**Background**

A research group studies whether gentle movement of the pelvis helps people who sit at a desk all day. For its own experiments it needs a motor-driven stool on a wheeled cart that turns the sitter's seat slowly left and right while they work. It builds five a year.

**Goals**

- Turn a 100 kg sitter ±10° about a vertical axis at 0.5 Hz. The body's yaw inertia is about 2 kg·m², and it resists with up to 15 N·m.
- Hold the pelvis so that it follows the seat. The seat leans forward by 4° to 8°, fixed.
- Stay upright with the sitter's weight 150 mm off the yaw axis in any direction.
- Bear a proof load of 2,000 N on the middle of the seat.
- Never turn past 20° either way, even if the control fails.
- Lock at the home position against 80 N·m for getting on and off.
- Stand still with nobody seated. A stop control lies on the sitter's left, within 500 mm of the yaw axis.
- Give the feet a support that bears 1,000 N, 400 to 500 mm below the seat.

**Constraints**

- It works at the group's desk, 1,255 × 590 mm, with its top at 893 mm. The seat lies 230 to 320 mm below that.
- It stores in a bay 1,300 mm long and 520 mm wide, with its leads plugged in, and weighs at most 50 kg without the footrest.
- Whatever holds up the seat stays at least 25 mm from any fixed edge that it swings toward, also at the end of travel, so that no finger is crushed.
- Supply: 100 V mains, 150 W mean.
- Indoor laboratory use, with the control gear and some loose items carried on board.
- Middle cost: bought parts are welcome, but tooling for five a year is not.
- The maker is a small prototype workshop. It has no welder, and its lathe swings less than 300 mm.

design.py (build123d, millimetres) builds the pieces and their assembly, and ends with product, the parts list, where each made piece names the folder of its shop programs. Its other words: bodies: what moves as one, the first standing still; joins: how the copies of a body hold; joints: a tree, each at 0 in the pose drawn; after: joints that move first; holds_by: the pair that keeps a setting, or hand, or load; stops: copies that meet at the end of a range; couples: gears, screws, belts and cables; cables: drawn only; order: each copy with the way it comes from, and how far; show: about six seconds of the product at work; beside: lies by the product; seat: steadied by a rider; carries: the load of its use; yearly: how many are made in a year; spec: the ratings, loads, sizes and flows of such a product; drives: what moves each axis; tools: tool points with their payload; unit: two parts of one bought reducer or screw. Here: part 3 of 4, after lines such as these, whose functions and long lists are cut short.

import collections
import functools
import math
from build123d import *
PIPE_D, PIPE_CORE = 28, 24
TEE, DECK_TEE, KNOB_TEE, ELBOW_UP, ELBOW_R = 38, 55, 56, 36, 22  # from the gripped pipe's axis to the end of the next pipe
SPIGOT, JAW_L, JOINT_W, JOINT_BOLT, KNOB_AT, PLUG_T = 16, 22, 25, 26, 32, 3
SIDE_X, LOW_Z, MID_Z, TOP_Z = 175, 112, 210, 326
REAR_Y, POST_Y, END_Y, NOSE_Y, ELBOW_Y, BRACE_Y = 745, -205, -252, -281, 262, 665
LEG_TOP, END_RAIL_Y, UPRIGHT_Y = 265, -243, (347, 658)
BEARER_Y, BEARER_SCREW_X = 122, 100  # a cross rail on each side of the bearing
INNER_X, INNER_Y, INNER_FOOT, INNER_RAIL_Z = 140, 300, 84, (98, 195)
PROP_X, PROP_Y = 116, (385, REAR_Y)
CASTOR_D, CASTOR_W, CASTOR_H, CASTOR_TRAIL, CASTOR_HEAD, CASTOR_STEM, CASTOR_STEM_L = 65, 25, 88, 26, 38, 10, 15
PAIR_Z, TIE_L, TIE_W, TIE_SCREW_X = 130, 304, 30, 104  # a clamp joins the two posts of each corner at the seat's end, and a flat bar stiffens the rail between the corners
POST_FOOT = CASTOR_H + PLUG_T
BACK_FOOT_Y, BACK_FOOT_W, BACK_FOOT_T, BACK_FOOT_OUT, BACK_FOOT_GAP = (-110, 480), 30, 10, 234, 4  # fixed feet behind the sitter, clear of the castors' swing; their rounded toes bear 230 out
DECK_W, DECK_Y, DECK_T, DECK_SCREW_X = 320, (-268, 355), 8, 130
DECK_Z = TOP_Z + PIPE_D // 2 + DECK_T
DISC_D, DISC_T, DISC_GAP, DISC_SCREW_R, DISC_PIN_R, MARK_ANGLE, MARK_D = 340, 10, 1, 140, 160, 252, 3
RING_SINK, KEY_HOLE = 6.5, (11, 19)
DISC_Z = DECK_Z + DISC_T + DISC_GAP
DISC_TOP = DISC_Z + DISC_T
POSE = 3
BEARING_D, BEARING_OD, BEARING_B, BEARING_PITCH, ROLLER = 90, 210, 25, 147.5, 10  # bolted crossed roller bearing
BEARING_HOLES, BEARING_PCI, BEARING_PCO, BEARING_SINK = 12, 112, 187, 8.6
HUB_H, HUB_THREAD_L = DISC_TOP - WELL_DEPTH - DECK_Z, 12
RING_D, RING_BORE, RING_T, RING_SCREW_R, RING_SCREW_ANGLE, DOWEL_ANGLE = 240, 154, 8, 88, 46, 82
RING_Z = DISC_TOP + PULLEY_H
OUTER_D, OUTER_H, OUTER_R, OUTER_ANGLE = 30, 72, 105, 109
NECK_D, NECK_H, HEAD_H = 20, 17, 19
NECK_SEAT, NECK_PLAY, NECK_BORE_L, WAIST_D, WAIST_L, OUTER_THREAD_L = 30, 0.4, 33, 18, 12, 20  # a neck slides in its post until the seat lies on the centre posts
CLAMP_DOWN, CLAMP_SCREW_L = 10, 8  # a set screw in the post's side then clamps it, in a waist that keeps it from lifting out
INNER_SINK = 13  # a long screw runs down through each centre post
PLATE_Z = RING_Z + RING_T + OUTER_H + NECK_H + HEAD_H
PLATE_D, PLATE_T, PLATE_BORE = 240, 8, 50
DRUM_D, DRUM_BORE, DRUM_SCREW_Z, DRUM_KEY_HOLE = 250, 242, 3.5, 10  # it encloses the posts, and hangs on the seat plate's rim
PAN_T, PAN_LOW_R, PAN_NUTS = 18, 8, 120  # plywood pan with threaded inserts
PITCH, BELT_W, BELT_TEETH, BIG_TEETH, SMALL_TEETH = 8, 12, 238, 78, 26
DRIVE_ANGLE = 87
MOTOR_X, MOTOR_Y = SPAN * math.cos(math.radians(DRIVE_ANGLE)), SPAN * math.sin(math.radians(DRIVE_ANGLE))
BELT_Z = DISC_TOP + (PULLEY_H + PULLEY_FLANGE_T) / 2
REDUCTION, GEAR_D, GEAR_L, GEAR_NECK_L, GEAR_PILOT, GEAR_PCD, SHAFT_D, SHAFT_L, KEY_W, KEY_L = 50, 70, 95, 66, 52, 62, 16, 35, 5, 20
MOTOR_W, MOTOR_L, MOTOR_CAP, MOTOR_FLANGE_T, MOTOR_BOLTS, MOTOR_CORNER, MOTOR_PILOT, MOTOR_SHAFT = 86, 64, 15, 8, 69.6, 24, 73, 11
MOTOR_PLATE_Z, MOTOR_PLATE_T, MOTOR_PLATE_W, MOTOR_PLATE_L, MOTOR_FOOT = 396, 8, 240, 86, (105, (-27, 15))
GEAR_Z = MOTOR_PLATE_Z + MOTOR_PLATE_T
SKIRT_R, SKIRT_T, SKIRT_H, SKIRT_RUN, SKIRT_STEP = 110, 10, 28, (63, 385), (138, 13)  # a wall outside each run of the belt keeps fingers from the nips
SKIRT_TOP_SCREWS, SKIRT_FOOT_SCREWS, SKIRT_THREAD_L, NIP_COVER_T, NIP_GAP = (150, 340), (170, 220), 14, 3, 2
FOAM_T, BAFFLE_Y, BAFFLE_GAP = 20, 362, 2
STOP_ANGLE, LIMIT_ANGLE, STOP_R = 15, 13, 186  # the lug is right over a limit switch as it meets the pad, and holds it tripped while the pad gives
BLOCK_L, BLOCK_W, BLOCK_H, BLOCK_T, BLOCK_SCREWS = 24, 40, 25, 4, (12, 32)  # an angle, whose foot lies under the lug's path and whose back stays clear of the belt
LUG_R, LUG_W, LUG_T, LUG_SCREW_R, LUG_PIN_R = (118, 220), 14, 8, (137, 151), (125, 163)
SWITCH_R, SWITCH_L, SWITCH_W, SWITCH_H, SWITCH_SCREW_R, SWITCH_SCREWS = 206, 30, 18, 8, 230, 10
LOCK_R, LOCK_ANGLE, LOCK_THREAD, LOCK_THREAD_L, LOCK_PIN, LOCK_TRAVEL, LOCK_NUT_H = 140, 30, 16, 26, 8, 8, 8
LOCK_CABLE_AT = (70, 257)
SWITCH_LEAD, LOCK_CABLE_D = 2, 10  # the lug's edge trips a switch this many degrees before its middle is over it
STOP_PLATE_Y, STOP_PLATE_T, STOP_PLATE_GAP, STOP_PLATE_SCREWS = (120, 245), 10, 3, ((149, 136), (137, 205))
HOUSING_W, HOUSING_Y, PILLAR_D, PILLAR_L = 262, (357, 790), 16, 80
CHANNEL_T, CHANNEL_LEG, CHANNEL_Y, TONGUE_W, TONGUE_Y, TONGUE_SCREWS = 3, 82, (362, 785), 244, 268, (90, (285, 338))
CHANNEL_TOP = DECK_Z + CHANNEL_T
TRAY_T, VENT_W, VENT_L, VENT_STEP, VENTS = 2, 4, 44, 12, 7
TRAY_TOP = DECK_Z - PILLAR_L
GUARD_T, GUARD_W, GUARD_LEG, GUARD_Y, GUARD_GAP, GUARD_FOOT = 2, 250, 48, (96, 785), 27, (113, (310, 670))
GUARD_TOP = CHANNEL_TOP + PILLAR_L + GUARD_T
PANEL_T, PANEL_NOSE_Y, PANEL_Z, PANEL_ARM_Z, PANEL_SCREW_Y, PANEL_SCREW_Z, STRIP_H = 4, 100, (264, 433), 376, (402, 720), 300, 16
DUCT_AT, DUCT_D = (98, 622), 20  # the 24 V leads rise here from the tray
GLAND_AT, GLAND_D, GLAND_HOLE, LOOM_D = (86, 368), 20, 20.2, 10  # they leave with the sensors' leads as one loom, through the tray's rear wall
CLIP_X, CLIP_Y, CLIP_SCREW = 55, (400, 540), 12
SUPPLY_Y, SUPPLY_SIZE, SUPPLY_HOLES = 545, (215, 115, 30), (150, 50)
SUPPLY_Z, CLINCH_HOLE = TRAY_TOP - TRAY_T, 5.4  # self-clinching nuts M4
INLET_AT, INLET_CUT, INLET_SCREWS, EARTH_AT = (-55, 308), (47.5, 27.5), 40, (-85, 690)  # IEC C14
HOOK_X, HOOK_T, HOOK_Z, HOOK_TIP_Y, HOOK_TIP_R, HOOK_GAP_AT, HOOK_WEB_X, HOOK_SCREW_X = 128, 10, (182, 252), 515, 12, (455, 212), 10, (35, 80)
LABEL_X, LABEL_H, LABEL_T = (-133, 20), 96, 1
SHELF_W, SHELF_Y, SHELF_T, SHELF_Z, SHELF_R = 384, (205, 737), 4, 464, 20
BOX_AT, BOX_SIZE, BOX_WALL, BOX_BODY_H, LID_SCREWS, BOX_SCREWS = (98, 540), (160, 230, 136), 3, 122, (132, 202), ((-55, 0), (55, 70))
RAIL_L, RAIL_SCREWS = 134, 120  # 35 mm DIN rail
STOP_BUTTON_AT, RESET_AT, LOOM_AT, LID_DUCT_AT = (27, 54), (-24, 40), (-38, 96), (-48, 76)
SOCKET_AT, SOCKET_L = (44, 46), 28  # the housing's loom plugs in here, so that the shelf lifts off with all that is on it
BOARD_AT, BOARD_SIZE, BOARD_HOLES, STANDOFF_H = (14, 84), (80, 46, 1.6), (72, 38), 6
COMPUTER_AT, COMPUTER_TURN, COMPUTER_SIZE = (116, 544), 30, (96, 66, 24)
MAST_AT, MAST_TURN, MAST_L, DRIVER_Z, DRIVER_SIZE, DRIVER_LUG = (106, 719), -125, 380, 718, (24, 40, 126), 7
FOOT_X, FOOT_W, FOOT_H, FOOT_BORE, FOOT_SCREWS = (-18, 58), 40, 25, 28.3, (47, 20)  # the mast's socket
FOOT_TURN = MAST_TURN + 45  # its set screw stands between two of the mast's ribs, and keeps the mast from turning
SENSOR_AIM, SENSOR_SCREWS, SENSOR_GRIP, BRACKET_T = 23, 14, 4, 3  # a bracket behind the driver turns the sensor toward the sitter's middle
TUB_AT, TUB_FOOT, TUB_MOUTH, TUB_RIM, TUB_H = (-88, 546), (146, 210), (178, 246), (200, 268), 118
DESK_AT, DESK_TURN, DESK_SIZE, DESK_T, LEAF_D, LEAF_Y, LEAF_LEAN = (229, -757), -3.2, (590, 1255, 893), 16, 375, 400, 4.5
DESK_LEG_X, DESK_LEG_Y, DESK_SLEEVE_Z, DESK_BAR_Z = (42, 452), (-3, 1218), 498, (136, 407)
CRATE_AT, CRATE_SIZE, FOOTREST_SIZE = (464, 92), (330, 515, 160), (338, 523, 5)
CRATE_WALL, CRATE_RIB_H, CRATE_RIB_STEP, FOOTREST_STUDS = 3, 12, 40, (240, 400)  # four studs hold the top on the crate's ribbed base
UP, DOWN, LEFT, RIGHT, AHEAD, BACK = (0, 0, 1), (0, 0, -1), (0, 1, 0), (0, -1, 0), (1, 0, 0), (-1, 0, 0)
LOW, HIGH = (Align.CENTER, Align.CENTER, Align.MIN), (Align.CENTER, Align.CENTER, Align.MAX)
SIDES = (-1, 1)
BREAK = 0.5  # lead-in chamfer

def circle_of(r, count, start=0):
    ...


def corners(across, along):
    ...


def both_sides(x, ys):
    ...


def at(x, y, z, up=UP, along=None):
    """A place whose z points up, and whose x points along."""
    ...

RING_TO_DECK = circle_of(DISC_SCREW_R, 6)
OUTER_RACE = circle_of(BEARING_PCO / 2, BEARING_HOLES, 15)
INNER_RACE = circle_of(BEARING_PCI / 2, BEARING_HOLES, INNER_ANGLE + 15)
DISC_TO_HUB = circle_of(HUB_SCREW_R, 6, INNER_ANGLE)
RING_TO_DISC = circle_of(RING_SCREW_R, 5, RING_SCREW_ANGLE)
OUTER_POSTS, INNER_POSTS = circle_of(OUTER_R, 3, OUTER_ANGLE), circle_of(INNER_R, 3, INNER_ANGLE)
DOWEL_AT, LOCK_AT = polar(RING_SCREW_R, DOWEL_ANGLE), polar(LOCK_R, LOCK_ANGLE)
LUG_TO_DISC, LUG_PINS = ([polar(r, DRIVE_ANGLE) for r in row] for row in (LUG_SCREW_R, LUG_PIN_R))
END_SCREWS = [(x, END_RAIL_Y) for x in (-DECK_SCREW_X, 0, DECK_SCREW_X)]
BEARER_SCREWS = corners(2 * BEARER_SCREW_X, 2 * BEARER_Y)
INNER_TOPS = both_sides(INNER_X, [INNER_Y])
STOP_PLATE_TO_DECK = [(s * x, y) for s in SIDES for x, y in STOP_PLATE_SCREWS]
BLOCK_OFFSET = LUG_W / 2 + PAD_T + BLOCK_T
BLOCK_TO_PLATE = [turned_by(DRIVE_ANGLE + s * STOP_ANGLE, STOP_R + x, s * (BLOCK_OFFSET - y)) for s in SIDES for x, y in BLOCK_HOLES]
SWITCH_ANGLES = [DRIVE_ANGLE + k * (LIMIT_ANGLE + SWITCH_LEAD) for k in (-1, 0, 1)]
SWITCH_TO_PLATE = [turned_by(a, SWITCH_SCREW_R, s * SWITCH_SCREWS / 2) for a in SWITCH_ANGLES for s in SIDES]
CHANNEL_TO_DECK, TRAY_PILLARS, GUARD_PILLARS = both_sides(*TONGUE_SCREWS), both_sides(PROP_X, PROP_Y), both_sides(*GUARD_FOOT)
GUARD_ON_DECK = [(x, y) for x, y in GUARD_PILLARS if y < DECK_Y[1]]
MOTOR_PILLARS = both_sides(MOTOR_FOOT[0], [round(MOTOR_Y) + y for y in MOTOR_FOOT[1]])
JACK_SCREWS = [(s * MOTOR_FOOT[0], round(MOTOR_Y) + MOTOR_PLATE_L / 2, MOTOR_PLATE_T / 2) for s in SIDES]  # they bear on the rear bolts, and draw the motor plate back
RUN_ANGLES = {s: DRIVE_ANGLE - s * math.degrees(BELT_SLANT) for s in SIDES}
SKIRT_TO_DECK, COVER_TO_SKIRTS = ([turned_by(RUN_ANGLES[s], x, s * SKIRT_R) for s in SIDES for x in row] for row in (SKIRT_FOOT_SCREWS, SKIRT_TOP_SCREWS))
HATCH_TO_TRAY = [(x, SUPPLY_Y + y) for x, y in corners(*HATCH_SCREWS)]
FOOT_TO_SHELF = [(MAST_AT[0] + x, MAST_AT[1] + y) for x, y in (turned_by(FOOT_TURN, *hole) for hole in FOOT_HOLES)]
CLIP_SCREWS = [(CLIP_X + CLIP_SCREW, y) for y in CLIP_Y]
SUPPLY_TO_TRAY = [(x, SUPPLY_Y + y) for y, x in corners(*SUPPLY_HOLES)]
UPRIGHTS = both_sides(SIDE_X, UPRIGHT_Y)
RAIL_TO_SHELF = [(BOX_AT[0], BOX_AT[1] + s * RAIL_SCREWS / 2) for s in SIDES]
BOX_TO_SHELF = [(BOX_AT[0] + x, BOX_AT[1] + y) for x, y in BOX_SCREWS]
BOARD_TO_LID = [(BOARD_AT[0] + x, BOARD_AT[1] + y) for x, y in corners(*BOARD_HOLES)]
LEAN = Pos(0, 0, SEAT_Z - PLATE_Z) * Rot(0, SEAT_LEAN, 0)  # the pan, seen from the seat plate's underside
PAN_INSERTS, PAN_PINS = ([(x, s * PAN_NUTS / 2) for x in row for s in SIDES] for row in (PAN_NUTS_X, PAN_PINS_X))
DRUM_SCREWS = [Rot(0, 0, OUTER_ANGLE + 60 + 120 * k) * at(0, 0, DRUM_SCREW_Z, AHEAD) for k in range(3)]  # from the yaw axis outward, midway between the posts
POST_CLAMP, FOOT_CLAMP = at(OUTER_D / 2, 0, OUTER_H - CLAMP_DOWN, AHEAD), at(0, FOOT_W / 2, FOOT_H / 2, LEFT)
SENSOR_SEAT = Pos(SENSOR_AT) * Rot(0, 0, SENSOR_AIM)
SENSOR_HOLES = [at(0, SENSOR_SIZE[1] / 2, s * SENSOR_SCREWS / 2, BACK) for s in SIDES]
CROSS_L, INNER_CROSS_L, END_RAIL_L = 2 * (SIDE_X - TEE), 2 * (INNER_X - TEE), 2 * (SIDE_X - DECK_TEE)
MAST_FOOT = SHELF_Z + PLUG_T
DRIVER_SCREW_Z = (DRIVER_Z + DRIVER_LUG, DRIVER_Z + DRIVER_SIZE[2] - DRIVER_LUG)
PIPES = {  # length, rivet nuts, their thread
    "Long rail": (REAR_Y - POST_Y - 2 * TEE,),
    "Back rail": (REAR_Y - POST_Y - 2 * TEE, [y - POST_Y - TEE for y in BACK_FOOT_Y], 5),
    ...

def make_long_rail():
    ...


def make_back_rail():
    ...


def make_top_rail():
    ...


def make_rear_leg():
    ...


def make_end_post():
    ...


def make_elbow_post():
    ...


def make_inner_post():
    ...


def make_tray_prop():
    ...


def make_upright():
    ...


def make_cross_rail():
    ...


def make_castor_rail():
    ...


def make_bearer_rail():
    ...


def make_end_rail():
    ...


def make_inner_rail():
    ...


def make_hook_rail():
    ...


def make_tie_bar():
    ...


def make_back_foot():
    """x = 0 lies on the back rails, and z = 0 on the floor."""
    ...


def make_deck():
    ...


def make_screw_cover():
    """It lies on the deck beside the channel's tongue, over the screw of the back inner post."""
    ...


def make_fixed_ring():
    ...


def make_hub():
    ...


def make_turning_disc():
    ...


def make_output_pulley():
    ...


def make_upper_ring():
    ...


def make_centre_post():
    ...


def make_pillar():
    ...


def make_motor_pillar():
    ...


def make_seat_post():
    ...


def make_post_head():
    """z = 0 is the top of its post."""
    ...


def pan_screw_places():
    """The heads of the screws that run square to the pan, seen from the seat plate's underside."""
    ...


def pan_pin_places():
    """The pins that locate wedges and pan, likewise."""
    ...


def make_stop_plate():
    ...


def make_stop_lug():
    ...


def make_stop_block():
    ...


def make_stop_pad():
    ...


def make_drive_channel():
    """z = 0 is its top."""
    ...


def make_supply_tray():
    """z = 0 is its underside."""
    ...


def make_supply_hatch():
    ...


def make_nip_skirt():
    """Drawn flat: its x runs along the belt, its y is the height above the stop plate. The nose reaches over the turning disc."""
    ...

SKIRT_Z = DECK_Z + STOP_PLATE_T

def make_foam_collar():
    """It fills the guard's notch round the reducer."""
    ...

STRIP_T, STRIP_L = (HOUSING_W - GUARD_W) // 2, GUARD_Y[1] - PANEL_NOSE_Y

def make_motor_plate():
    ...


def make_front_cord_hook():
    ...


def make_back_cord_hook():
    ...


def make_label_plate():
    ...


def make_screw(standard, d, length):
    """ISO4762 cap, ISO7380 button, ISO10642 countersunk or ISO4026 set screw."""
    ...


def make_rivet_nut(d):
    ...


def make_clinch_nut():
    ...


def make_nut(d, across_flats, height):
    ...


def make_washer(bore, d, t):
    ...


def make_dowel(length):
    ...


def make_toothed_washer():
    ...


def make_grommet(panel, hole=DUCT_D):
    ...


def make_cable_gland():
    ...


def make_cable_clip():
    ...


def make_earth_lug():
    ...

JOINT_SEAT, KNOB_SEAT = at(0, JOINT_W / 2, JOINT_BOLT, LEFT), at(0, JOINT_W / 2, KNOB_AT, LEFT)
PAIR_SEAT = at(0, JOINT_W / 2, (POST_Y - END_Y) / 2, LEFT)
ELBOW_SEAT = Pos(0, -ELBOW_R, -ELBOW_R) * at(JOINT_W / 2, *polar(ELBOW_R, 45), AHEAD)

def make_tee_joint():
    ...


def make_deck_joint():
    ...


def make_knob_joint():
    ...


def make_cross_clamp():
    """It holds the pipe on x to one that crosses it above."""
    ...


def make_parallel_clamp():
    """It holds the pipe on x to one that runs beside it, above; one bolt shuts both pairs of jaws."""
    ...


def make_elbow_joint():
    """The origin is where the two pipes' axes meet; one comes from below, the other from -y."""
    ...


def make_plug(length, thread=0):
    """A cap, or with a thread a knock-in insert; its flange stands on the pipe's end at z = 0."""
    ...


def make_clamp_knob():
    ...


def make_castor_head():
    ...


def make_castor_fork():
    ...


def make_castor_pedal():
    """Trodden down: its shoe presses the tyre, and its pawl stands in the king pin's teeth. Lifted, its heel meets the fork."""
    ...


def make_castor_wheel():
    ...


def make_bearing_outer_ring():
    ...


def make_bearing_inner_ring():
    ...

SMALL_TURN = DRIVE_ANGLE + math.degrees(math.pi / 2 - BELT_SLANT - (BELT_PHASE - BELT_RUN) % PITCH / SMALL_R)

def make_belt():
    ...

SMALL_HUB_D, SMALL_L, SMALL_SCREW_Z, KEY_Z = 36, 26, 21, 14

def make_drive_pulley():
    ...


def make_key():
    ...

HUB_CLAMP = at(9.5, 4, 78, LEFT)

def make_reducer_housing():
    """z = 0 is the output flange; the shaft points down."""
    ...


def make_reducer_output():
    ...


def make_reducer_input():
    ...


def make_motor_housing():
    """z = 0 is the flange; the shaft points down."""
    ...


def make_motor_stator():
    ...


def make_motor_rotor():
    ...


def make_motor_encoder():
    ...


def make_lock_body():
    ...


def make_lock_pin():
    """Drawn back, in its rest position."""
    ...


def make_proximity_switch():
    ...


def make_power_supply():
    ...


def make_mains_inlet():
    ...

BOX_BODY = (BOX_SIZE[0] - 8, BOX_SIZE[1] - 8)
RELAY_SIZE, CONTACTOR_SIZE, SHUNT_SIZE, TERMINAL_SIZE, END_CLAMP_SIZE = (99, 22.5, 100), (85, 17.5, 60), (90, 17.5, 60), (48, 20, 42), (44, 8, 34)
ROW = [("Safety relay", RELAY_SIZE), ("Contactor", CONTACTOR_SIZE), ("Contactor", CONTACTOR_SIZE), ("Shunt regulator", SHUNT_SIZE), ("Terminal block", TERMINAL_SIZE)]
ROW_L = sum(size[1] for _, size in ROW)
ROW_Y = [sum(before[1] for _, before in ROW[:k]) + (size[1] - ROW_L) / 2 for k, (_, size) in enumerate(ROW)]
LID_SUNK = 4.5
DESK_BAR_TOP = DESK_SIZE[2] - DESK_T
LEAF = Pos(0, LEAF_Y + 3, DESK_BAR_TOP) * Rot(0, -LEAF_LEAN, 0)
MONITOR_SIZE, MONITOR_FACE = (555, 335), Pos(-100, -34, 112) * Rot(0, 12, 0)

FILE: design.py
def make_monitor():
    with BuildPart() as monitor:
        with BuildSketch():
            RectangleRounded(135, 210, 8)
        extrude(amount=12)
        with BuildSketch():
            with Locations((10, -10)):
                RectangleRounded(30, 70, 10)
        extrude(amount=230)
        with Locations(MONITOR_FACE):
            Box(18, *MONITOR_SIZE, align=(Align.MIN, Align.CENTER, Align.MIN))
            with Locations((18, 0, 50)):
                Box(70, 300, 190, align=(Align.MIN, Align.CENTER, Align.MIN))
            with Locations((0, -226, 8)):  # buttons
                with GridLocations(0, 19, 1, 5):
                    Box(2, 6, 5)
        add(make_monitor_screen(), mode=Mode.SUBTRACT)
    return monitor.part


def make_monitor_screen():
    with BuildPart() as screen:
        with Locations(MONITOR_FACE * Pos(0, 0, 20)):
            Box(2, MONITOR_SIZE[0] - 24, MONITOR_SIZE[1] - 32, align=(Align.MIN, Align.CENTER, Align.MIN))
    return screen.part


def make_keyboard():
    with BuildPart() as keyboard:
        with BuildSketch():
            RectangleRounded(145, 460, 14)
        extrude(amount=14)
        chamfer(keyboard.edges().group_by(Axis.Z)[-1], 3)
        for y, columns in ((72, 15), (-108, 3), (-182, 4)):
            with Locations((0, y, 14)):
                with GridLocations(21, 18.5, 6, columns):
                    Box(17, 15, 2.5, align=LOW)
        with Locations((66, 78, 14)):  # media keys
            with GridLocations(0, 23, 1, 12):
                Box(5, 17, 1.5, align=LOW)
    return keyboard.part


def make_mouse():
    with BuildPart() as mouse:
        for x, y, z in ((46, 26, 0), (49, 29, 9), (44, 26, 19), (31, 18, 26), (12, 8, 29)):
            with BuildSketch(Plane.XY.offset(z)):
                with Locations((-z / 4, 0)):
                    Ellipse(x, y)
        loft()
        with Locations((5, 0, 14)):  # the gap between its buttons
            Box(50, 0.8, 20, align=(Align.MIN, Align.CENTER, Align.MIN), mode=Mode.SUBTRACT)
        with Locations(at(24, 0, 20, LEFT)):  # wheel
            Cylinder(9, 6)
    return mouse.part


def make_laptop():
    with BuildPart() as laptop:
        with BuildSketch():
            RectangleRounded(212, 305, 6)
        extrude(amount=20)
        chamfer(laptop.edges().group_by(Axis.Z)[0], 5)
        with BuildSketch(Plane.XY.offset(14)):  # the gap under the lid
            Rectangle(220, 315)
            RectangleRounded(208, 301, 4, mode=Mode.SUBTRACT)
        extrude(amount=1, mode=Mode.SUBTRACT)
        with Locations((0, -305 / 2, 9.5)):  # a socket and the vents
            Box(13, 16, 5, mode=Mode.SUBTRACT)
            with Locations((49, 0)):
                with GridLocations(6, 0, 12, 1):
                    Box(4, 8, 5, mode=Mode.SUBTRACT)
    return laptop.part


STRIP_SOCKETS, EARTH_PIN_AT, EARTH_PIN_D = (150, 112, 76, 34), -11.9, 4.8  # JIS C 8303, two poles and earth


def make_power_strip():
    with BuildPart() as strip:
        Box(44, 26, 195, align=(Align.CENTER, Align.MAX, Align.MIN))
        fillet(strip.edges().filter_by(Axis.Y), 5)
        with Locations(*[(s * 6.3, -26, z) for z in STRIP_SOCKETS for s in SIDES]):
            Box(1.45, 24, 6.3, mode=Mode.SUBTRACT)  # the contacts grip the pins
        with Locations(*[at(0, -26, z + EARTH_PIN_AT, RIGHT) for z in STRIP_SOCKETS]):
            Hole(EARTH_PIN_D / 2, 16)
        with Locations(at(0, -26, 184, RIGHT)):  # pilot lamp
            Cylinder(3, 2)
    return strip.part


def make_mains_plug(size, earthed):
    with BuildPart() as plug:
        with Locations((0, 0, -4 * earthed)):
            Box(*size, align=(Align.CENTER, Align.MAX, Align.CENTER))
        fillet(plug.edges().filter_by(Axis.Y), 4)
        with Locations(at(0, -size[1], 0, RIGHT)):
            Cone(7, 4, 18, align=LOW)
        with GridLocations(12.6, 0, 2, 1):
            Box(1.5, 12, 6.3, align=(Align.CENTER, Align.MIN, Align.CENTER))
        if earthed:  # this pin is the longest, and meets first
            with Locations(at(0, 0, EARTH_PIN_AT, LEFT)):
                Cylinder(EARTH_PIN_D / 2, 15, align=LOW)
    return plug.part


# ---------------------------------------------------------------- where each copy goes, what joins it, and in which order
PLACES, JOINS, GROUPS = collections.defaultdict(list), [], []
SCREW_NAMES = {"ISO4762": "Cap screw", "ISO7380": "Button screw", "ISO10642": "Countersunk screw", "ISO4026": "Set screw", "ISO4017": "Hexagon screw"}
CAP, BUTTON, SUNK, SET, HEX = SCREW_NAMES  # screws in metal that turns or carries the drive, and the castors' stems, get medium thread-locker
SCREWS, TIGHTEN = {}, {}
TURNED = Rot(0, 0, POSE)


def place(name, *places):
    """Notes the places, and gives the names of the new copies."""
    PLACES[name] += places
    return [f"{name}-{k + 1}" for k in range(len(PLACES[name]) - len(places), len(PLACES[name]))]


def unit(where, *names):
    return [copy for name in names for copy in place(name, where)]


def join(kind, copies, others):
    JOINS.extend([copy, other, kind] for copy in copies for other in others)
    return copies


def put(copies, way=UP, travel=60):
    return {"put": copies, "from": list(way), "travel": travel}


def group(name, steps, way=UP, travel=60):
    """What is built aside first, and then put in as one."""
    GROUPS.append({"group": name, "steps": steps})
    return put([f"@{name}"], way, travel)


def copies_in(steps):
    """All that the steps put in, with what their groups hold."""
    groups = {f"@{entry['group']}": entry["steps"] for entry in GROUPS}
    return [copy for step in steps for name in step["put"] for copy in (copies_in(groups[name]) if name in groups else [name])]


def standing(z, points, way=UP, frame=Pos()):
    return [frame * at(x, y, z, way) for x, y in points]


def way_of(where):
    return tuple(round(v, 4) for v in where.z_axis.direction)


def screws(standard, d, length, places):
    name = f"{SCREW_NAMES[standard]} M{d}x{length}"
    SCREWS[name] = f"{standard} M{d}x{length}"
    return put(place(name, *places), way_of(places[0]), length + 2)


def washed(standard, d, length, places):
    """Screws with a washer under each head."""
    return [put(place(f"Washer M{d}", *places), way_of(places[0]), 10), screws(standard, d, length, [where * Pos(0, 0, {5: 1, 6: 1.6}[d]) for where in places])]


def clinched(sheet, places):
    return put(join("press", place("Clinch nut", *places), sheet), way_of(places[0]), 5)


def rivet_nuts(name):
    """One step for each pipe of that name."""
    _, spots, d = PIPES[name]
    rows = [[where * at(PIPE_D / 2, 0, z, AHEAD) for z in spots] for where in PLACES[name]]
    return [put(join("press", place(f"Rivet nut M{d}", *row), [f"{name}-{k}"]), way_of(row[0]), 15) for k, row in enumerate(rows, 1)]


def grommet(name, where, panel):
    return put(join("snap", place(name, where), panel), way_of(where), 20)


def plugs(name, pipe, where):
    return put(join("press", place(name, where), pipe), way_of(where), 25)


def tee(host, point, way, along, name="Tee joint"):
    where = at(*point, way, along)
    joint = join("clamp", place(name, where), host)
    TIGHTEN[joint[0]] = where * KNOB_SEAT if name == "Knob joint" else where * JOINT_SEAT * Pos(0, 0, -5)
    return joint


def bolt(joint):
    return put(place("Clamp knob" if "Knob" in joint else "Joint bolt", TIGHTEN[joint]), way_of(TIGHTEN[joint]), 30)


def fit_joints(joints, way, travel=60):
    """Joints slide on from the pipe's end, and get their bolts or knobs."""
    return [put(joints, way, travel), *map(bolt, joints)]


def plugged(name, start, way, joints, rib=None):
    return join("clamp", place(name, at(*start, way, rib)), joints)


CROSS_JOINTS = collections.defaultdict(list)  # the two joints of each cross rail, by its y and z


def side_frame(s):
    x, inward, side = s * SIDE_X, (-s, 0, 0), "front" if s > 0 else "back"
    forth, upward = (0, -s, 0), (0, 0, -s)  # so that the bolts' heads face up or outward

    def cross_tee(host, y, z, along, name="Tee joint", x=x):
        joint = tee(host, (x, y, z), inward, along, name)
        CROSS_JOINTS[y, z] += joint
        return joint

    top = place("Top rail", at(x, NOSE_Y, TOP_Z, LEFT))
    hangers = [tee(top, (x, y, TOP_Z), DOWN, (0, s, 0)) for y in (POST_Y, END_Y)]
    bearers = cross_tee(top, -BEARER_Y, TOP_Z, forth) + cross_tee(top, BEARER_Y, TOP_Z, forth) + cross_tee(top, END_RAIL_Y, TOP_Z, forth, "Deck joint")
    steps = [put(top), *fit_joints(bearers, RIGHT, BEARER_Y - NOSE_Y + JAW_L), *fit_joints(hangers[0] + hangers[1], RIGHT, POST_Y - NOSE_Y + JAW_L),
             plugs("Pipe cap", top, at(x, NOSE_Y, TOP_Z, RIGHT))]
    posts = [plugged("End post", (x, y, POST_FOOT), UP, hanger) for y, hanger in zip((POST_Y, END_Y), hangers)]
    starts = [tee(posts[0], (x, POST_Y, z), LEFT, (0, 0, s)) for z in (LOW_Z, MID_Z)]
    between = at(x, POST_Y, PAIR_Z, RIGHT, UP)
    pair = join("clamp", place("Parallel clamp", between), posts[0] + posts[1])
    TIGHTEN[pair[0]] = between * PAIR_SEAT * Pos(0, 0, -5)
    corner = [put(posts[0]), *fit_joints(starts[0] + starts[1], DOWN, MID_Z), put(pair, DOWN), put(posts[1], UP, PAIR_Z), bolt(pair[0]), *fit_joints(cross_tee(posts[1], END_Y, LOW_Z, upward), DOWN),
              plugs("Insert M10", posts[0], at(x, POST_Y, POST_FOOT, DOWN)), plugs("Pipe cap", posts[1], at(x, END_Y, POST_FOOT, DOWN))]
    steps.append(group(f"{side} corner", corner, DOWN, 25))
    leg = place("Rear leg", at(x, REAR_Y, POST_FOOT))
    ends = [tee(leg, (x, REAR_Y, z), RIGHT, upward) for z in (LOW_Z, MID_Z)]
    low, mid = (plugged("Long rail" if s > 0 else "Back rail", (x, POST_Y + TEE, z), LEFT, a + b, (s, 0, 0)) for z, a, b in zip((LOW_Z, MID_Z), starts, ends))
    foot, elbow = tee(mid, (x, ELBOW_Y, MID_Z), UP, forth), join("clamp", place("Elbow joint", Pos(x, ELBOW_Y, TOP_Z)), top)
    TIGHTEN[elbow[0]] = Pos(x, ELBOW_Y, TOP_Z) * ELBOW_SEAT * Pos(0, 0, -5)
    stub = plugged("Elbow post", (x, ELBOW_Y, MID_Z + TEE), UP, foot + elbow)
    steps += [put(low + mid, LEFT, 25), group(f"{side} elbow", [put(stub), *fit_joints(foot, DOWN), *fit_joints(elbow, UP)], LEFT, REAR_Y - ELBOW_Y)]
    inner = place("Inner post", at(s * INNER_X, INNER_Y, INNER_FOOT))
    clamps = [copy for rail, z in ((low, LOW_Z), (mid, MID_Z)) for copy in join("clamp", place("Cross clamp", at(x, INNER_Y, z, inward, LEFT)), rail + inner)]
    knob_joints = [tee(mid, (x, y, MID_Z), UP, forth, "Knob joint") for y in UPRIGHT_Y]
    steps += [put(clamps, LEFT, REAR_Y - INNER_Y), *fit_joints(knob_joints[0] + knob_joints[1], LEFT, REAR_Y - INNER_Y), *fit_joints(cross_tee(low, BRACE_Y, LOW_Z, forth), LEFT, REAR_Y - BRACE_Y)]
    inner_tees = [copy for z in INNER_RAIL_Z for copy in cross_tee(inner, INNER_Y, z, upward, x=s * INNER_X)]
    steps += [group(f"{side} inner post", [put(inner), *fit_joints(inner_tees, DOWN, INNER_RAIL_Z[1]), plugs("Insert M6", inner, at(s * INNER_X, INNER_Y, DECK_Z - DECK_T - PLUG_T))], UP, MID_Z),
              plugs("Pipe cap", inner, at(s * INNER_X, INNER_Y, INNER_FOOT, DOWN)),
              group(f"{side} rear leg", [put(leg), *fit_joints(ends[0] + ends[1], DOWN, MID_Z), *fit_joints(cross_tee(leg, REAR_Y, LOW_Z, (0, 0, s)), DOWN),
                                         plugs("Insert M10", leg, at(x, REAR_Y, POST_FOOT, DOWN)), plugs("Pipe cap", leg, at(x, REAR_Y, LEG_TOP))], LEFT, 25)]
    for y, joint in zip(UPRIGHT_Y, knob_joints):
        upright = plugged("Upright", (x, y, MID_Z + KNOB_TEE), UP, joint)
        steps += [put(upright), plugs("Insert M6", upright, at(x, y, SHELF_Z - SHELF_T - PLUG_T))]
    return steps


CASTORS = [(-SIDE_X, REAR_Y, 45), (SIDE_X, REAR_Y, 90), (-SIDE_X, POST_Y, 45), (SIDE_X, POST_Y, 225)]  # x, y, the way it trails


def cart():
    def cross_rail(name, y, z, rib=UP):
        return plugged(name, (-PIPES[name][0] / 2, y, z), AHEAD, CROSS_JOINTS[y, z], rib)

    steps, far_side = side_frame(-1), side_frame(1)
    rear = cross_rail("Cross rail", REAR_Y, LOW_Z)
    feet = [tee(rear, (s * PROP_X, REAR_Y, LOW_Z), UP, AHEAD) for s in SIDES]
    rails = [*cross_rail("Cross rail", BRACE_Y, LOW_Z), *cross_rail("End rail", END_RAIL_Y, TOP_Z),
             *cross_rail("Inner rail", INNER_Y, INNER_RAIL_Z[0]), *cross_rail("Hook rail", INNER_Y, INNER_RAIL_Z[1], LEFT),
             *[copy for s in SIDES for copy in cross_rail("Bearer rail", s * BEARER_Y, TOP_Z)], *cross_rail("Castor rail", END_Y, LOW_Z, DOWN)]
    steps += [put(rails + rear, AHEAD, 25), *fit_joints(feet[0] + feet[1], AHEAD, CROSS_L + JAW_L), group("front side frame", far_side, AHEAD, 25)]
    steps += [step for name in ("End rail", "Bearer rail", "Castor rail", "Hook rail", "Back rail") for step in rivet_nuts(name)]
    for s, foot in zip(SIDES, feet):
        prop = plugged("Tray prop", (s * PROP_X, REAR_Y, LOW_Z + TEE), UP, foot)
        steps += [put(prop), plugs("Insert M6", prop, at(s * PROP_X, REAR_Y, TRAY_TOP - TRAY_T - PLUG_T))]
    steps += [put(place("Tie bar", Pos(0, END_Y, CASTOR_H)), DOWN, 20), *washed(BUTTON, 5, 25, standing(CASTOR_H, both_sides(TIE_SCREW_X, [END_Y]), DOWN))]
    outside = -SIDE_X - PIPE_D / 2
    steps += [put(place("Back foot", *[Pos(outside, y, 0) for y in BACK_FOOT_Y]), BACK, 20),
              *washed(BUTTON, 5, 25, [at(outside - BACK_FOOT_T, y, z, BACK) for y in BACK_FOOT_Y for z in (LOW_Z, MID_Z)])]
    steps += [put(unit(Pos(x, y, CASTOR_H) * Rot(0, 0, turn), "Castor head", "Castor fork", "Castor wheel", "Castor pedal"), DOWN, 20) for x, y, turn in CASTORS]
    hooks = unit(Pos(0, INNER_Y + PIPE_D / 2, 0), "Front cord hook", "Back cord hook")
    return steps + [put(hooks, LEFT, 20), *washed(BUTTON, 5, 25, [at(s * x, INNER_Y + PIPE_D / 2 + HOOK_T, INNER_RAIL_Z[1], LEFT) for s in SIDES for x in HOOK_SCREW_X])]


def turntable():
    """The steps, and the copies that turn."""
    deck, race = place("Deck", Pos(0, 0, DECK_Z - DECK_T)), DECK_Z - BEARING_B
    lock = at(*LOCK_AT, DECK_Z + DISC_T - LOCK_THREAD_L, DOWN)
    inner = place("Bearing inner ring", TURNED * Pos(0, 0, race))
    steps = [put(deck), screws(CAP, 5, 16, standing(DECK_Z, END_SCREWS[::2])), screws(CAP, 5, 20, standing(DECK_Z, END_SCREWS[1:2])),
             screws(SUNK, 5, 20, standing(DECK_Z, BEARER_SCREWS)), screws(SUNK, 6, 20, standing(DECK_Z, INNER_TOPS)), grommet("Deck grommet", Pos(*LOCK_CABLE_AT, DECK_Z), deck),
             put(join("glue", place("Label plate", at(sum(LABEL_X) / 2, DECK_Y[0], DECK_Z - 1 - LABEL_H / 2, RIGHT)), deck), RIGHT, 10), put(join("glue", place("Screw cover", Pos(0, 0, DECK_Z)), deck)),
             group("bearing", [put(place("Fixed ring", Pos(0, 0, DECK_Z))), put(place("Bearing outer ring", Pos(0, 0, race)) + inner, DOWN),
                               screws(CAP, 8, 25, standing(race + BEARING_SINK, OUTER_RACE, DOWN))]),
             screws(CAP, 6, 10, standing(DECK_Z + DISC_T - RING_SINK, RING_TO_DECK)),
             group("lock", [put(unit(lock, "Lock body", "Lock pin")), put(place("Lock nut", lock * Pos(0, 0, -LOCK_NUT_H)), UP, LOCK_THREAD_L + 2)], DOWN, 25)]
    top = DECK_Z + STOP_PLATE_T
    blocks = [Rot(0, 0, DRIVE_ANGLE + s * STOP_ANGLE) * at(STOP_R, s * BLOCK_OFFSET, top, UP, (-s, 0, 0)) for s in SIDES]
    steps += [put(place("Stop plate", Pos(0, 0, DECK_Z))), screws(CAP, 5, 16, standing(top, STOP_PLATE_TO_DECK))]
    for where in blocks:
        block, pad = place("Stop block", where), where * at(0, BLOCK_T, DISC_TOP + LUG_T / 2 - top, LEFT)
        steps += [put(block), put(join("glue", place("Stop pad", pad), block), way_of(pad), 5)]
    steps += [screws(CAP, 5, 12, standing(top + BLOCK_T, BLOCK_TO_PLATE)),
              put(place("Proximity switch", *[Rot(0, 0, a) * Pos(0, 0, top) for a in SWITCH_ANGLES])),
              screws(CAP, 3, 16, standing(top + SWITCH_H, SWITCH_TO_PLATE))]
    hub_top = DECK_Z + HUB_H
    hub, disc = place("Hub", TURNED * Pos(0, 0, DECK_Z)), place("Turning disc", TURNED * Pos(0, 0, DISC_Z))
    turning = [put(hub), screws(CAP, 8, 25, standing(hub_top - BEARING_SINK, INNER_RACE, UP, TURNED)), put(disc), screws(SUNK, 5, 16, standing(hub_top, DISC_TO_HUB, UP, TURNED)),
               put(join("press", place("Dowel", TURNED * Pos(*DOWEL_AT, DISC_Z + 2)) + place("Lug pin", *standing(DISC_Z + 2, LUG_PINS, UP, TURNED)), disc), UP, 30),
               put(place("Stop lug", TURNED * Rot(0, 0, DRIVE_ANGLE) * Pos(0, 0, DISC_TOP))), screws(CAP, 5, 16, standing(DISC_TOP + LUG_T, LUG_TO_DISC, UP, TURNED)),
               put(place("Output pulley", TURNED * Pos(0, 0, DISC_TOP)))]
    return steps + turning, inner + [copy for step in turning for copy in step["put"]]


INLET = at(INLET_AT[0], HOUSING_Y[1], INLET_AT[1], LEFT)
GLAND = at(GLAND_AT[0], HOUSING_Y[1], GLAND_AT[1], LEFT)
EARTH_STUD = Pos(*EARTH_AT, TRAY_TOP)
INLET_LUG, SUPPLY_LUG = EARTH_STUD * Pos(0, 0, 0.5) * Rot(0, 0, 35), EARTH_STUD * Pos(0, 0, 4.5)  # the incoming earth has the first nut to itself
SUPPLY = Pos(0, SUPPLY_Y, SUPPLY_Z) * Rot(0, 0, 90)
GEAR, PULLEY = Pos(MOTOR_X, MOTOR_Y, GEAR_Z), Pos(MOTOR_X, MOTOR_Y, DISC_TOP) * Rot(0, 0, SMALL_TURN)

def drive():
    """The steps, and the copies that turn with the small pulley and with the rotor."""
    under, inlet = TRAY_TOP - TRAY_T, INLET
    inlet_holes = [(0, s * INLET_SCREWS / 2) for s in SIDES]
    front, rear = ([(x, y) for x, y in TRAY_PILLARS if y == row] for row in PROP_Y)
    pan = place("Supply tray", Pos(0, 0, under))
    tray = [put(pan), clinched(pan, standing(TRAY_TOP, HATCH_TO_TRAY)),
            put(place("Mains inlet", inlet), LEFT, 40), screws(SUNK, 3, 10, standing(3, inlet_holes, UP, inlet)), put(place("Nut M3", *standing(-TRAY_T, inlet_holes, DOWN, inlet)), RIGHT, 10),
            screws(BUTTON, 4, 12, standing(under, [EARTH_AT], DOWN)),
            *[put(place(name, where)) for name, where in (("Toothed washer", EARTH_STUD), ("Earth lug", INLET_LUG), ("Nut M4", INLET_LUG * Pos(0, 0, 0.8)),
                                                          ("Earth lug", SUPPLY_LUG), ("Toothed washer", SUPPLY_LUG * Pos(0, 0, 0.8)), ("Nut M4", SUPPLY_LUG * Pos(0, 0, 1.3)))],
            put(place("Pillar", *standing(TRAY_TOP, front))), screws(BUTTON, 6, 16, standing(under, front, DOWN)),
            group("hatch", [put(place("Supply hatch", Pos(0, 0, under - TRAY_T))), put(place("Power supply", SUPPLY)),
                            screws(BUTTON, 4, 5, standing(under - TRAY_T, SUPPLY_TO_TRAY, DOWN))], DOWN, 40),  # the supply takes screws 3 deep at most
            screws(BUTTON, 4, 8, standing(under - TRAY_T, HATCH_TO_TRAY, DOWN))]  # the open tray is wired and its earth tested on the bench, before the channel shuts it
    steps = [screws(SET, 6, 25, standing(TRAY_TOP + 12, rear)), group("tray", tray, UP, 100), put(place("Pillar", *standing(TRAY_TOP, rear)))]
    channel, guard_feet = place("Drive channel", Pos(0, 0, CHANNEL_TOP)), [p for p in GUARD_PILLARS if p not in GUARD_ON_DECK]
    steps += [group("channel", [put(channel), grommet("Grommet 3 mm", Pos(*DUCT_AT, CHANNEL_TOP), channel), clinched(channel, standing(DECK_Z, CLIP_SCREWS, DOWN)),
                                *[clinched(channel, [at(s * (HOUSING_W / 2 - CHANNEL_T), y, PANEL_SCREW_Z, (-s, 0, 0)) for y in PANEL_SCREW_Y]) for s in SIDES],
                                put(place("Motor pillar", *standing(CHANNEL_TOP, MOTOR_PILLARS)) + place("Pillar", *standing(CHANNEL_TOP, guard_feet))),
                                screws(BUTTON, 6, 16, standing(DECK_Z, MOTOR_PILLARS + guard_feet, DOWN)),
                                put(place("Cable clip", *standing(CHANNEL_TOP, [(CLIP_X, y) for y in CLIP_Y]))), screws(BUTTON, 4, 8, standing(CHANNEL_TOP + 2.4, CLIP_SCREWS))], UP, 180),
              screws(BUTTON, 6, 10, standing(CHANNEL_TOP, CHANNEL_TO_DECK)), screws(BUTTON, 6, 16, standing(CHANNEL_TOP, TRAY_PILLARS)),
              screws(SET, 6, 20, standing(CHANNEL_TOP + 10, GUARD_ON_DECK)), put(place("Pillar", *standing(CHANNEL_TOP, GUARD_ON_DECK))),
              put(place("Cable gland", GLAND), LEFT, 15), put(place("Gland nut", GLAND * at(0, 0, -TRAY_T, DOWN)), RIGHT, 10)]
    output, sun, rotor = place("Reducer output", GEAR * Rot(0, 0, SMALL_TURN)), place("Reducer input", GEAR), GEAR * Pos(0, 0, GEAR_L)
    key, pulley = place("Key", PULLEY * at(SHAFT_D / 2 - 3, 0, KEY_Z, AHEAD, UP)), place("Drive pulley", PULLEY)
    grub = screws(SET, 5, 10, [PULLEY * at(0, SMALL_HUB_D / 2, SMALL_SCREW_Z, LEFT)])
    motor = unit(rotor, "Motor housing", "Motor stator", "Motor encoder") + join("clamp", place("Motor rotor", rotor), sun)
    hub_screw = screws(CAP, 4, 12, [GEAR * HUB_CLAMP]) | {"travel": MOTOR_W}
    belt = {"put": place("Belt", Rot(0, 0, DRIVE_ANGLE) * Pos(0, 0, BELT_Z - BELT_W / 2)), "in_place": "wound"}  # an endless belt, laid over both pulleys
    plate = place("Motor plate", Pos(0, 0, MOTOR_PLATE_Z))
    steps += [group("motor", [put(plate), put(join("glue", place("Foam collar", GEAR), plate)), put(place("Reducer housing", GEAR) + output + sun),
                              screws(CAP, 5, 16, standing(-MOTOR_PLATE_T, circle_of(GEAR_PCD / 2, 4, 45), DOWN, GEAR)),
                              put(key, way_of(PULLEY * at(0, 0, 0, AHEAD)), 5), put(pulley, DOWN, 30), grub,
                              put(motor), screws(CAP, 5, 16, standing(MOTOR_FLANGE_T, corners(MOTOR_BOLTS, MOTOR_BOLTS), UP, rotor)), hub_screw]),
              belt, *washed(HEX, 6, 20, standing(GEAR_Z, MOTOR_PILLARS)), screws(SET, 4, 25, [at(x, y, MOTOR_PLATE_Z + z, LEFT) for x, y, z in JACK_SCREWS]) | {"travel": 40}]
    return steps, output + key + pulley + grub["put"], motor[-1:] + sun + hub_screw["put"]


def seat_posts():
    ring_top = RING_Z + RING_T
    posts = [TURNED * Pos(x, y, ring_top) * Rot(0, 0, math.degrees(math.atan2(y, x))) for x, y in OUTER_POSTS]
    ring = [put(place("Upper ring", TURNED * Pos(0, 0, RING_Z))), put(place("Seat post", *posts)), screws(SUNK, 8, 25, standing(RING_Z, OUTER_POSTS, DOWN, TURNED))]
    return [group("upper ring", ring), screws(SUNK, 6, 30, standing(ring_top, RING_TO_DISC, UP, TURNED)),
            put(place("Centre post", *standing(DECK_Z + HUB_H, INNER_POSTS, UP, TURNED))), screws(CAP, 8, 130, standing(PLATE_Z - INNER_SINK, INNER_POSTS, UP, TURNED))]


def covers():
    top = SKIRT_Z + SKIRT_H
    skirts = place("Nip skirt", *[Rot(0, 0, RUN_ANGLES[s]) * at(0, s * SKIRT_R + SKIRT_T / 2, SKIRT_Z, RIGHT) for s in SIDES])
    cover, guard = place("Nip cover", Pos(0, 0, top)), place("Belt guard", Pos(0, 0, GUARD_TOP))
    tunnel = [put(cover), put(skirts, DOWN), screws(BUTTON, 4, 12, standing(top + NIP_COVER_T, COVER_TO_SKIRTS)),
              put(join("glue", place("Foam baffle", at(0, BAFFLE_Y + FOAM_T, 0, RIGHT)), cover))]
    strips = [put(join("glue", place("Foam strip", at(s * GUARD_W / 2, GUARD_Y[1] - STRIP_L / 2, GUARD_TOP - STRIP_H / 2, (s, 0, 0))), guard), (s, 0, 0), 10) for s in SIDES]
    return [group("nip cover", tunnel, UP, 150), screws(BUTTON, 4, 30, standing(DECK_Z - DECK_T, SKIRT_TO_DECK, DOWN)),
            put(guard, UP, 200), screws(BUTTON, 6, 16, standing(GUARD_TOP, GUARD_PILLARS)), *strips]


def side_panels():
    """They go on last, and come off to the rear with the shelf in place."""
    steps = []
    for k, s in enumerate(SIDES, 1):
        panel = place("Side panel", at(s * (HOUSING_W + PANEL_T) / 2 - PANEL_T / 2, 0, 0, AHEAD))
        join("glue", panel, [f"Foam strip-{k}"])  # hook-and-loop tape on the strip holds the panel's arm, and lets it go
        steps += [{"put": panel, "path": [[8 * s, 0, 0], [0, HOUSING_Y[1], 0]]}, screws(BUTTON, 4, 10, [at(s * (HOUSING_W / 2 + PANEL_T), y, PANEL_SCREW_Z, (s, 0, 0)) for y in PANEL_SCREW_Y])]
    return steps


BOX, MAST = Pos(*BOX_AT, SHELF_Z), Pos(*MAST_AT, 0) * Rot(0, 0, MAST_TURN)
LID_TOP = SHELF_Z + BOX_SIZE[2]
COMPUTER, DRIVER = Pos(*COMPUTER_AT, LID_TOP) * Rot(0, 0, COMPUTER_TURN), MAST * Pos(PIPE_D / 2 + BRACKET_T, 0, DRIVER_Z)
SENSOR, FOOT = DRIVER * SENSOR_SEAT, Pos(*MAST_AT, SHELF_Z) * Rot(0, 0, FOOT_TURN)
LOOM_SOCKET = BOX * at(SOCKET_AT[0], BOX_BODY[1] / 2, SOCKET_AT[1], LEFT)
CORD_SWITCH = Pos(-68, 452, SHELF_Z + TUB_H - LID_SUNK)


def controls():
    shelf, mast = place("Shelf", Pos(0, 0, SHELF_Z - SHELF_T)), place("Mast", MAST * Pos(0, 0, MAST_FOOT))
    driver = unit(DRIVER, "Servo driver", "Driver terminals")
    outward = way_of(DRIVER * at(0, 0, 0, AHEAD))
    sensor = [put(place("Sensor bracket", DRIVER)), put(place("Presence sensor", SENSOR), way_of(SENSOR * at(0, 0, 0, AHEAD))),
              screws(BUTTON, 3, 8, [SENSOR * hole * Pos(0, 0, SENSOR_GRIP) for hole in SENSOR_HOLES]) | {"travel": 20}]
    steps = [group("shelf", [put(shelf), put(place("Mast foot", FOOT)), screws(BUTTON, 6, 16, standing(SHELF_Z - SHELF_T, FOOT_TO_SHELF, DOWN)),
                             group("mast", [put(mast), *rivet_nuts("Mast"), plugs("Insert M6", mast, at(*MAST_AT, MAST_FOOT, DOWN)), group("sensor", sensor, outward), put(driver, outward),
                                            screws(BUTTON, 4, 16, [DRIVER * at(3, 0, z - DRIVER_Z, AHEAD) for z in DRIVER_SCREW_Z])]),
                             screws(BUTTON, 6, 16, standing(SHELF_Z - SHELF_T, [MAST_AT], DOWN)),
                             screws(SET, 8, CLAMP_SCREW_L, [FOOT * FOOT_CLAMP * Pos(0, 0, CLAMP_SCREW_L - (FOOT_W - PIPE_CORE) / 2)])], UP, 150),
             screws(BUTTON, 6, 16, standing(SHELF_Z, UPRIGHTS))]
    box, rail, floor = place("Control box", BOX), place("DIN rail", BOX * Pos(0, 0, BOX_WALL)), SHELF_Z + BOX_WALL
    fitted = [put(box), grommet("Grommet 3 mm", BOX * at(LOOM_AT[0], BOX_BODY[1] / 2, LOOM_AT[1], LEFT), box),
              put(place("Loom socket", LOOM_SOCKET), LEFT, 40), put(place("Button nut", LOOM_SOCKET * Pos(0, 0, -BOX_WALL)), RIGHT, 45)]
    for name, (x, z) in (("Stop", STOP_BUTTON_AT), ("Reset", RESET_AT)):
        front = BOX * at(x, -BOX_BODY[1] / 2, z, RIGHT)
        fitted += [put(unit(front, f"{name} button body", f"{name} button head"), RIGHT, 50), put(place("Button nut", front * Pos(0, 0, -BOX_WALL)), LEFT, 45)]
    devices = [copy for (name, _), y in zip(ROW, ROW_Y) for copy in place(name, BOX * Pos(0, y, BOX_WALL))]
    ends = [join("clamp", place("Rail end clamp", BOX * Pos(0, s * (ROW_L + END_CLAMP_SIZE[1]) / 2, BOX_WALL)), rail) for s in SIDES]
    steps += [group("control box", fitted), screws(BUTTON, 4, 8, standing(floor, BOX_TO_SHELF)),
              group("rail", [put(rail), *[put(copies, LEFT, RAIL_L + 20) for copies in (ends[0], *[[d] for d in devices], ends[1])]], UP, 130), screws(BUTTON, 4, 8, standing(floor + 1, RAIL_TO_SHELF))]
    lid = place("Control box lid", BOX)
    on_lid = [put(lid), grommet("Grommet 3 mm", BOX * Pos(*LID_DUCT_AT, BOX_SIZE[2]), lid), put(place("Standoff", *standing(BOX_SIZE[2], BOARD_TO_LID, UP, BOX))),
              put(place("Nut M3", *standing(BOX_SIZE[2] - BOX_WALL, BOARD_TO_LID, DOWN, BOX)), DOWN, 10),
              put(place("Controller board", BOX * Pos(*BOARD_AT, BOX_SIZE[2] + STANDOFF_H))), screws(BUTTON, 3, 5, standing(BOX_SIZE[2] + STANDOFF_H + BOARD_SIZE[2], BOARD_TO_LID, UP, BOX))]
    computer, tub = unit(COMPUTER, "Computer case", "Computer"), join("rests", place("Tub", Pos(*TUB_AT, SHELF_Z)), shelf)
    join("glue", computer[:1], lid)  # double-sided tape, as under the label plate, the screw cover and the power strip
    tub_lid = join("rests", place("Tub lid", Pos(*TUB_AT, SHELF_Z)), tub)
    return steps + [group("lid", on_lid), screws(CAP, 4, 16, standing(BOX_SIZE[2] - 8, corners(*LID_SCREWS), UP, BOX)), put(computer), put(tub), put(tub_lid),
                    put(place("Loom plug", LOOM_SOCKET), LEFT, 25),
                    put(join("rests", place("Cord switch", CORD_SWITCH), tub_lid)), put(join("press", place("Appliance plug", INLET), ["Mains inlet-1"]), LEFT, 25)]


def seat():
    """It is built on the bench and dropped onto the posts; three set screws let it off again."""
    plate = TURNED * Pos(0, 0, PLATE_Z)
    cushion = plate * LEAN
    way = way_of(cushion)
    pan, pad, top, back, front, under = (place(name, cushion) for name in ("Seat pan", "Foam pad", "Top cover", "Back band", "Front band", "Pan cover"))
    nuts = join("press", place("Wood insert", *standing(PAN_T, PAN_INSERTS, UP, cushion)), pan)
    join("glue", pad + under, pan)
    join("sew", back + front, top + under)
    join("sew", back, front)
    upholstery = [put(pan), put(nuts, way, 20), put(pad, way), put(top, way), put(back, way_of(cushion * at(0, 0, 0, BACK)), 300),
                  put(front, way_of(cushion * at(0, 0, 0, AHEAD)), 100), put(under, way_of(cushion * Rot(180, 0, 0)))]
    heads = [plate * where for where in pan_screw_places()]
    base = place("Seat plate", plate)
    pins = join("press", place("Seat pin", *[plate * where * Pos(0, 0, BREAK) for where in pan_pin_places()]), base)
    bench = [put(base), put(place("Post head", *standing(-NECK_H - HEAD_H, OUTER_POSTS, UP, plate)), DOWN), screws(SUNK, 8, 25, standing(PLATE_T, OUTER_POSTS, UP, plate)), put(pins, way),
             put(place("Seat wedge", *standing(PLATE_T, [(0, s * PAN_NUTS / 2) for s in SIDES], UP, plate)), way), group("cushion", upholstery, way),
             screws(SUNK, 6, 50, heads[:2]), screws(SUNK, 6, 35, heads[2:]),
             put(place("Seat drum", plate), DOWN, 120), *[screws(SUNK, 3, 10, [plate * hole * Pos(0, 0, DRUM_D / 2)]) for hole in DRUM_SCREWS]]
    clamps = [post * POST_CLAMP * Pos(0, 0, CLAMP_SCREW_L - (OUTER_D - WAIST_D) / 2) for post in PLACES["Seat post"]]
    return [group("seat", bench), *[screws(SET, 8, CLAMP_SCREW_L, [where]) for where in clamps]]


DESK = Pos(*DESK_AT) * Rot(0, 0, DESK_TURN)
ON_LEAF = DESK * LEAF * Pos(0, 0, DESK_T)
POWER_STRIP = DESK * Pos(DESK_LEG_X[1], DESK_LEG_Y[1] - 15.5, 185)
KEYBOARD, MOUSE, LAPTOP, MONITOR = ON_LEAF * Pos(225, 431) * Rot(0, 0, -2), ON_LEAF * Pos(100, 92) * Rot(0, 0, -25), DESK * Pos(243, 171, DESK_SIZE[2]), DESK * Pos(516, 754, DESK_SIZE[2])


WALL_PLUG = Pos(985, 335, 18) * Rot(0, 0, -8)  # the power strip's own, pulled out


def footrest():
    studs, inside = [(CRATE_AT[0] + x, CRATE_AT[1] + y) for x, y in corners(*FOOTREST_STUDS)], CRATE_SIZE[2] - CRATE_RIB_H - CRATE_WALL
    crate = place("Crate", Pos(*CRATE_AT))
    top = join("rests", place("Footrest top", Pos(*CRATE_AT, CRATE_SIZE[2])), crate)  # it lies on the ribs, and the studs keep it from sliding
    studded = [put(top), put(join("press", place("Clinch stud", *standing(CRATE_SIZE[2] + FOOTREST_SIZE[2], studs, DOWN)), top), UP, 35)]
    return group("footrest", [put(crate), group("footrest top", studded), put(place("Flange nut", *standing(inside, studs, DOWN)), DOWN, 15)])


def workplace():
    frame, top, leaf = place("Desk frame", DESK), place("Desk top", DESK), place("Desk leaf", DESK * LEAF)
    fittings = place("Desk ledge", DESK * LEAF * Pos(0, 426)) + place("Desk knob", *standing(DESK_BAR_TOP - 38, [(DESK_LEG_X[0], y) for y in (80, 1089)], UP, DESK))
    monitor, strip = unit(MONITOR, "Monitor", "Monitor screen"), join("glue", place("Power strip", POWER_STRIP), frame)
    join("rests", monitor[:1], top)
    sockets = [POWER_STRIP * Pos(0, -26, z) for z in STRIP_SOCKETS]
    return [footrest(), put(frame + top + leaf + fittings), put(monitor),
            put(join("rests", place("Keyboard", KEYBOARD) + place("Mouse", MOUSE), leaf) + join("rests", place("Laptop", LAPTOP), top)), put(strip, RIGHT, 20),
            put(join("press", place("Mains plug", *sockets[:3]) + place("Mains adapter", sockets[3]), strip), way_of(DESK * at(0, 0, 0, RIGHT)), 20),
            put(place("Mains plug", WALL_PLUG))]


CART_STEPS = cart()
TABLE_STEPS, TABLE_COPIES = turntable()
DRIVE_STEPS, PULLEY_COPIES, ROTOR_COPIES = drive()
POST_STEPS = seat_posts()
COVER_STEPS = covers() + controls() + side_panels()
SEAT_STEPS = seat()
DESK_STEPS = workplace()


def placed(name, shape):
    return [where * shape for where in PLACES[name]]


if __name__ == "__main__":
    assembly = Compound(children=[
        *placed("Top rail", make_top_rail()),  # Top rail
        *placed("Tee joint", make_tee_joint()),  # Tee joint
        *placed("Deck joint", make_deck_joint()),  # Deck joint
        *placed("Joint bolt", make_screw(CAP, 5, 20)),  # Joint bolt
        *placed("Pipe cap", make_plug(10)),  # Pipe cap
        *placed("End post", make_end_post()),  # End post
        *placed("Insert M6", make_plug(18, 6)),  # Insert M6
        *placed("Rear leg", make_rear_leg()),  # Rear leg
        *placed("Long rail", make_long_rail()),  # Long rail
        *placed("Back rail", make_back_rail()),  # Back rail
        *placed("Elbow joint", make_elbow_joint()),  # Elbow joint
        *placed("Elbow post", make_elbow_post()),  # Elbow post
        *placed("Inner post", make_inner_post()),  # Inner post
        *placed("Cross clamp", make_cross_clamp()),  # Cross clamp
        *placed("Parallel clamp", make_parallel_clamp()),  # Parallel clamp
        *placed("Knob joint", make_knob_joint()),  # Knob joint
        *placed("Clamp knob", make_clamp_knob()),  # Clamp knob
        *placed("Insert M10", make_plug(20, 10)),  # Insert M10
        *placed("Upright", make_upright()),  # Upright
        *placed("Cross rail", make_cross_rail()),  # Cross rail
        *placed("End rail", make_end_rail()),  # End rail
        *placed("Inner rail", make_inner_rail()),  # Inner rail
        *placed("Hook rail", make_hook_rail()),  # Hook rail
        *placed("Bearer rail", make_bearer_rail()),  # Bearer rail
        *placed("Castor rail", make_castor_rail()),  # Castor rail
        *placed("Rivet nut M5", make_rivet_nut(5)),  # Rivet nut M5
        *placed("Tray prop", make_tray_prop()),  # Tray prop
        *placed("Tie bar", make_tie_bar()),  # Tie bar
        *placed("Back foot", make_back_foot()),  # Back foot
        *placed("Washer M5", make_washer(5.3, 10, 1)),  # Washer M5
        *placed("Castor head", make_castor_head()),  # Castor head
        *placed("Castor fork", make_castor_fork()),  # Castor fork
        *placed("Castor wheel", make_castor_wheel()),  # Castor wheel
        *placed("Castor pedal", make_castor_pedal()),  # Castor pedal
        *placed("Front cord hook", make_front_cord_hook()),  # Front cord hook
        *placed("Back cord hook", make_back_cord_hook()),  # Back cord hook
        *placed("Deck", make_deck()),  # Deck
        *placed("Bearing inner ring", make_bearing_inner_ring()),  # Bearing inner ring
        *placed("Deck grommet", make_grommet(DECK_T, LOCK_CABLE_D)),  # Deck grommet
        *placed("Label plate", make_label_plate()),  # Label plate
        *placed("Screw cover", make_screw_cover()),  # Screw cover
        *placed("Fixed ring", make_fixed_ring()),  # Fixed ring
        *placed("Bearing outer ring", make_bearing_outer_ring()),  # Bearing outer ring
        *placed("Lock body", make_lock_body()),  # Lock body
        *placed("Lock pin", make_lock_pin()),  # Lock pin
        *placed("Lock nut", make_nut(LOCK_THREAD, 24, LOCK_NUT_H)),  # Lock nut
        *placed("Stop plate", make_stop_plate()),  # Stop plate
        *placed("Stop block", make_stop_block()),  # Stop block
        *placed("Stop pad", make_stop_pad()),  # Stop pad
        *placed("Proximity switch", make_proximity_switch()),  # Proximity switch
        *placed("Hub", make_hub()),  # Hub
        *placed("Turning disc", make_turning_disc()),  # Turning disc
        *placed("Dowel", make_dowel(28)),  # Dowel
        *placed("Lug pin", make_dowel(16)),  # Lug pin
        *placed("Seat pin", make_dowel(36)),  # Seat pin
        *placed("Stop lug", make_stop_lug()),  # Stop lug
        *placed("Output pulley", make_output_pulley()),  # Output pulley
        *placed("Supply tray", make_supply_tray()),  # Supply tray
        *placed("Clinch nut", make_clinch_nut()),  # Clinch nut
        *placed("Mains inlet", make_mains_inlet()),  # Mains inlet
        *placed("Nut M3", make_nut(3, 5.5, 2.4)),  # Nut M3
        *placed("Toothed washer", make_toothed_washer()),  # Toothed washer
        *placed("Earth lug", make_earth_lug()),  # Earth lug
        *placed("Nut M4", make_nut(4, 7, 3.2)),  # Nut M4
        *placed("Pillar", make_pillar()),  # Pillar
        *placed("Drive channel", make_drive_channel()),  # Drive channel
        *placed("Grommet 3 mm", make_grommet(3)),  # Grommet 3 mm
        *placed("Motor pillar", make_motor_pillar()),  # Motor pillar
        *placed("Cable clip", make_cable_clip()),  # Cable clip
        *placed("Cable gland", make_cable_gland()),  # Cable gland
        *placed("Gland nut", make_nut(GLAND_D, 26, 6)),  # Gland nut
        *placed("Reducer output", make_reducer_output()),  # Reducer output
        *placed("Reducer input", make_reducer_input()),  # Reducer input
        *placed("Key", make_key()),  # Key
        *placed("Drive pulley", make_drive_pulley()),  # Drive pulley
        *placed("Motor housing", make_motor_housing()),  # Motor housing
        *placed("Motor stator", make_motor_stator()),  # Motor stator
        *placed("Motor encoder", make_motor_encoder()),  # Motor encoder
        *placed("Motor rotor", make_motor_rotor()),  # Motor rotor
        *placed("Belt", make_belt()),  # Belt
        *placed("Motor plate", make_motor_plate()),  # Motor plate
        *placed("Foam collar", make_foam_collar()),  # Foam collar
        *placed("Reducer housing", make_reducer_housing()),  # Reducer housing
        *placed("Washer M6", make_washer(6.4, 12, 1.6)),  # Washer M6
        *placed("Supply hatch", make_supply_hatch()),  # Supply hatch
        *placed("Power supply", make_power_supply()),  # Power supply
        *placed("Upper ring", make_upper_ring()),  # Upper ring
        *placed("Seat post", make_seat_post()),  # Seat post
        *placed("Centre post", make_centre_post()),  # Centre post
        *placed("Post head", make_post_head()),  # Post head
        *placed("Nip skirt", make_nip_skirt()),  # Nip skirt
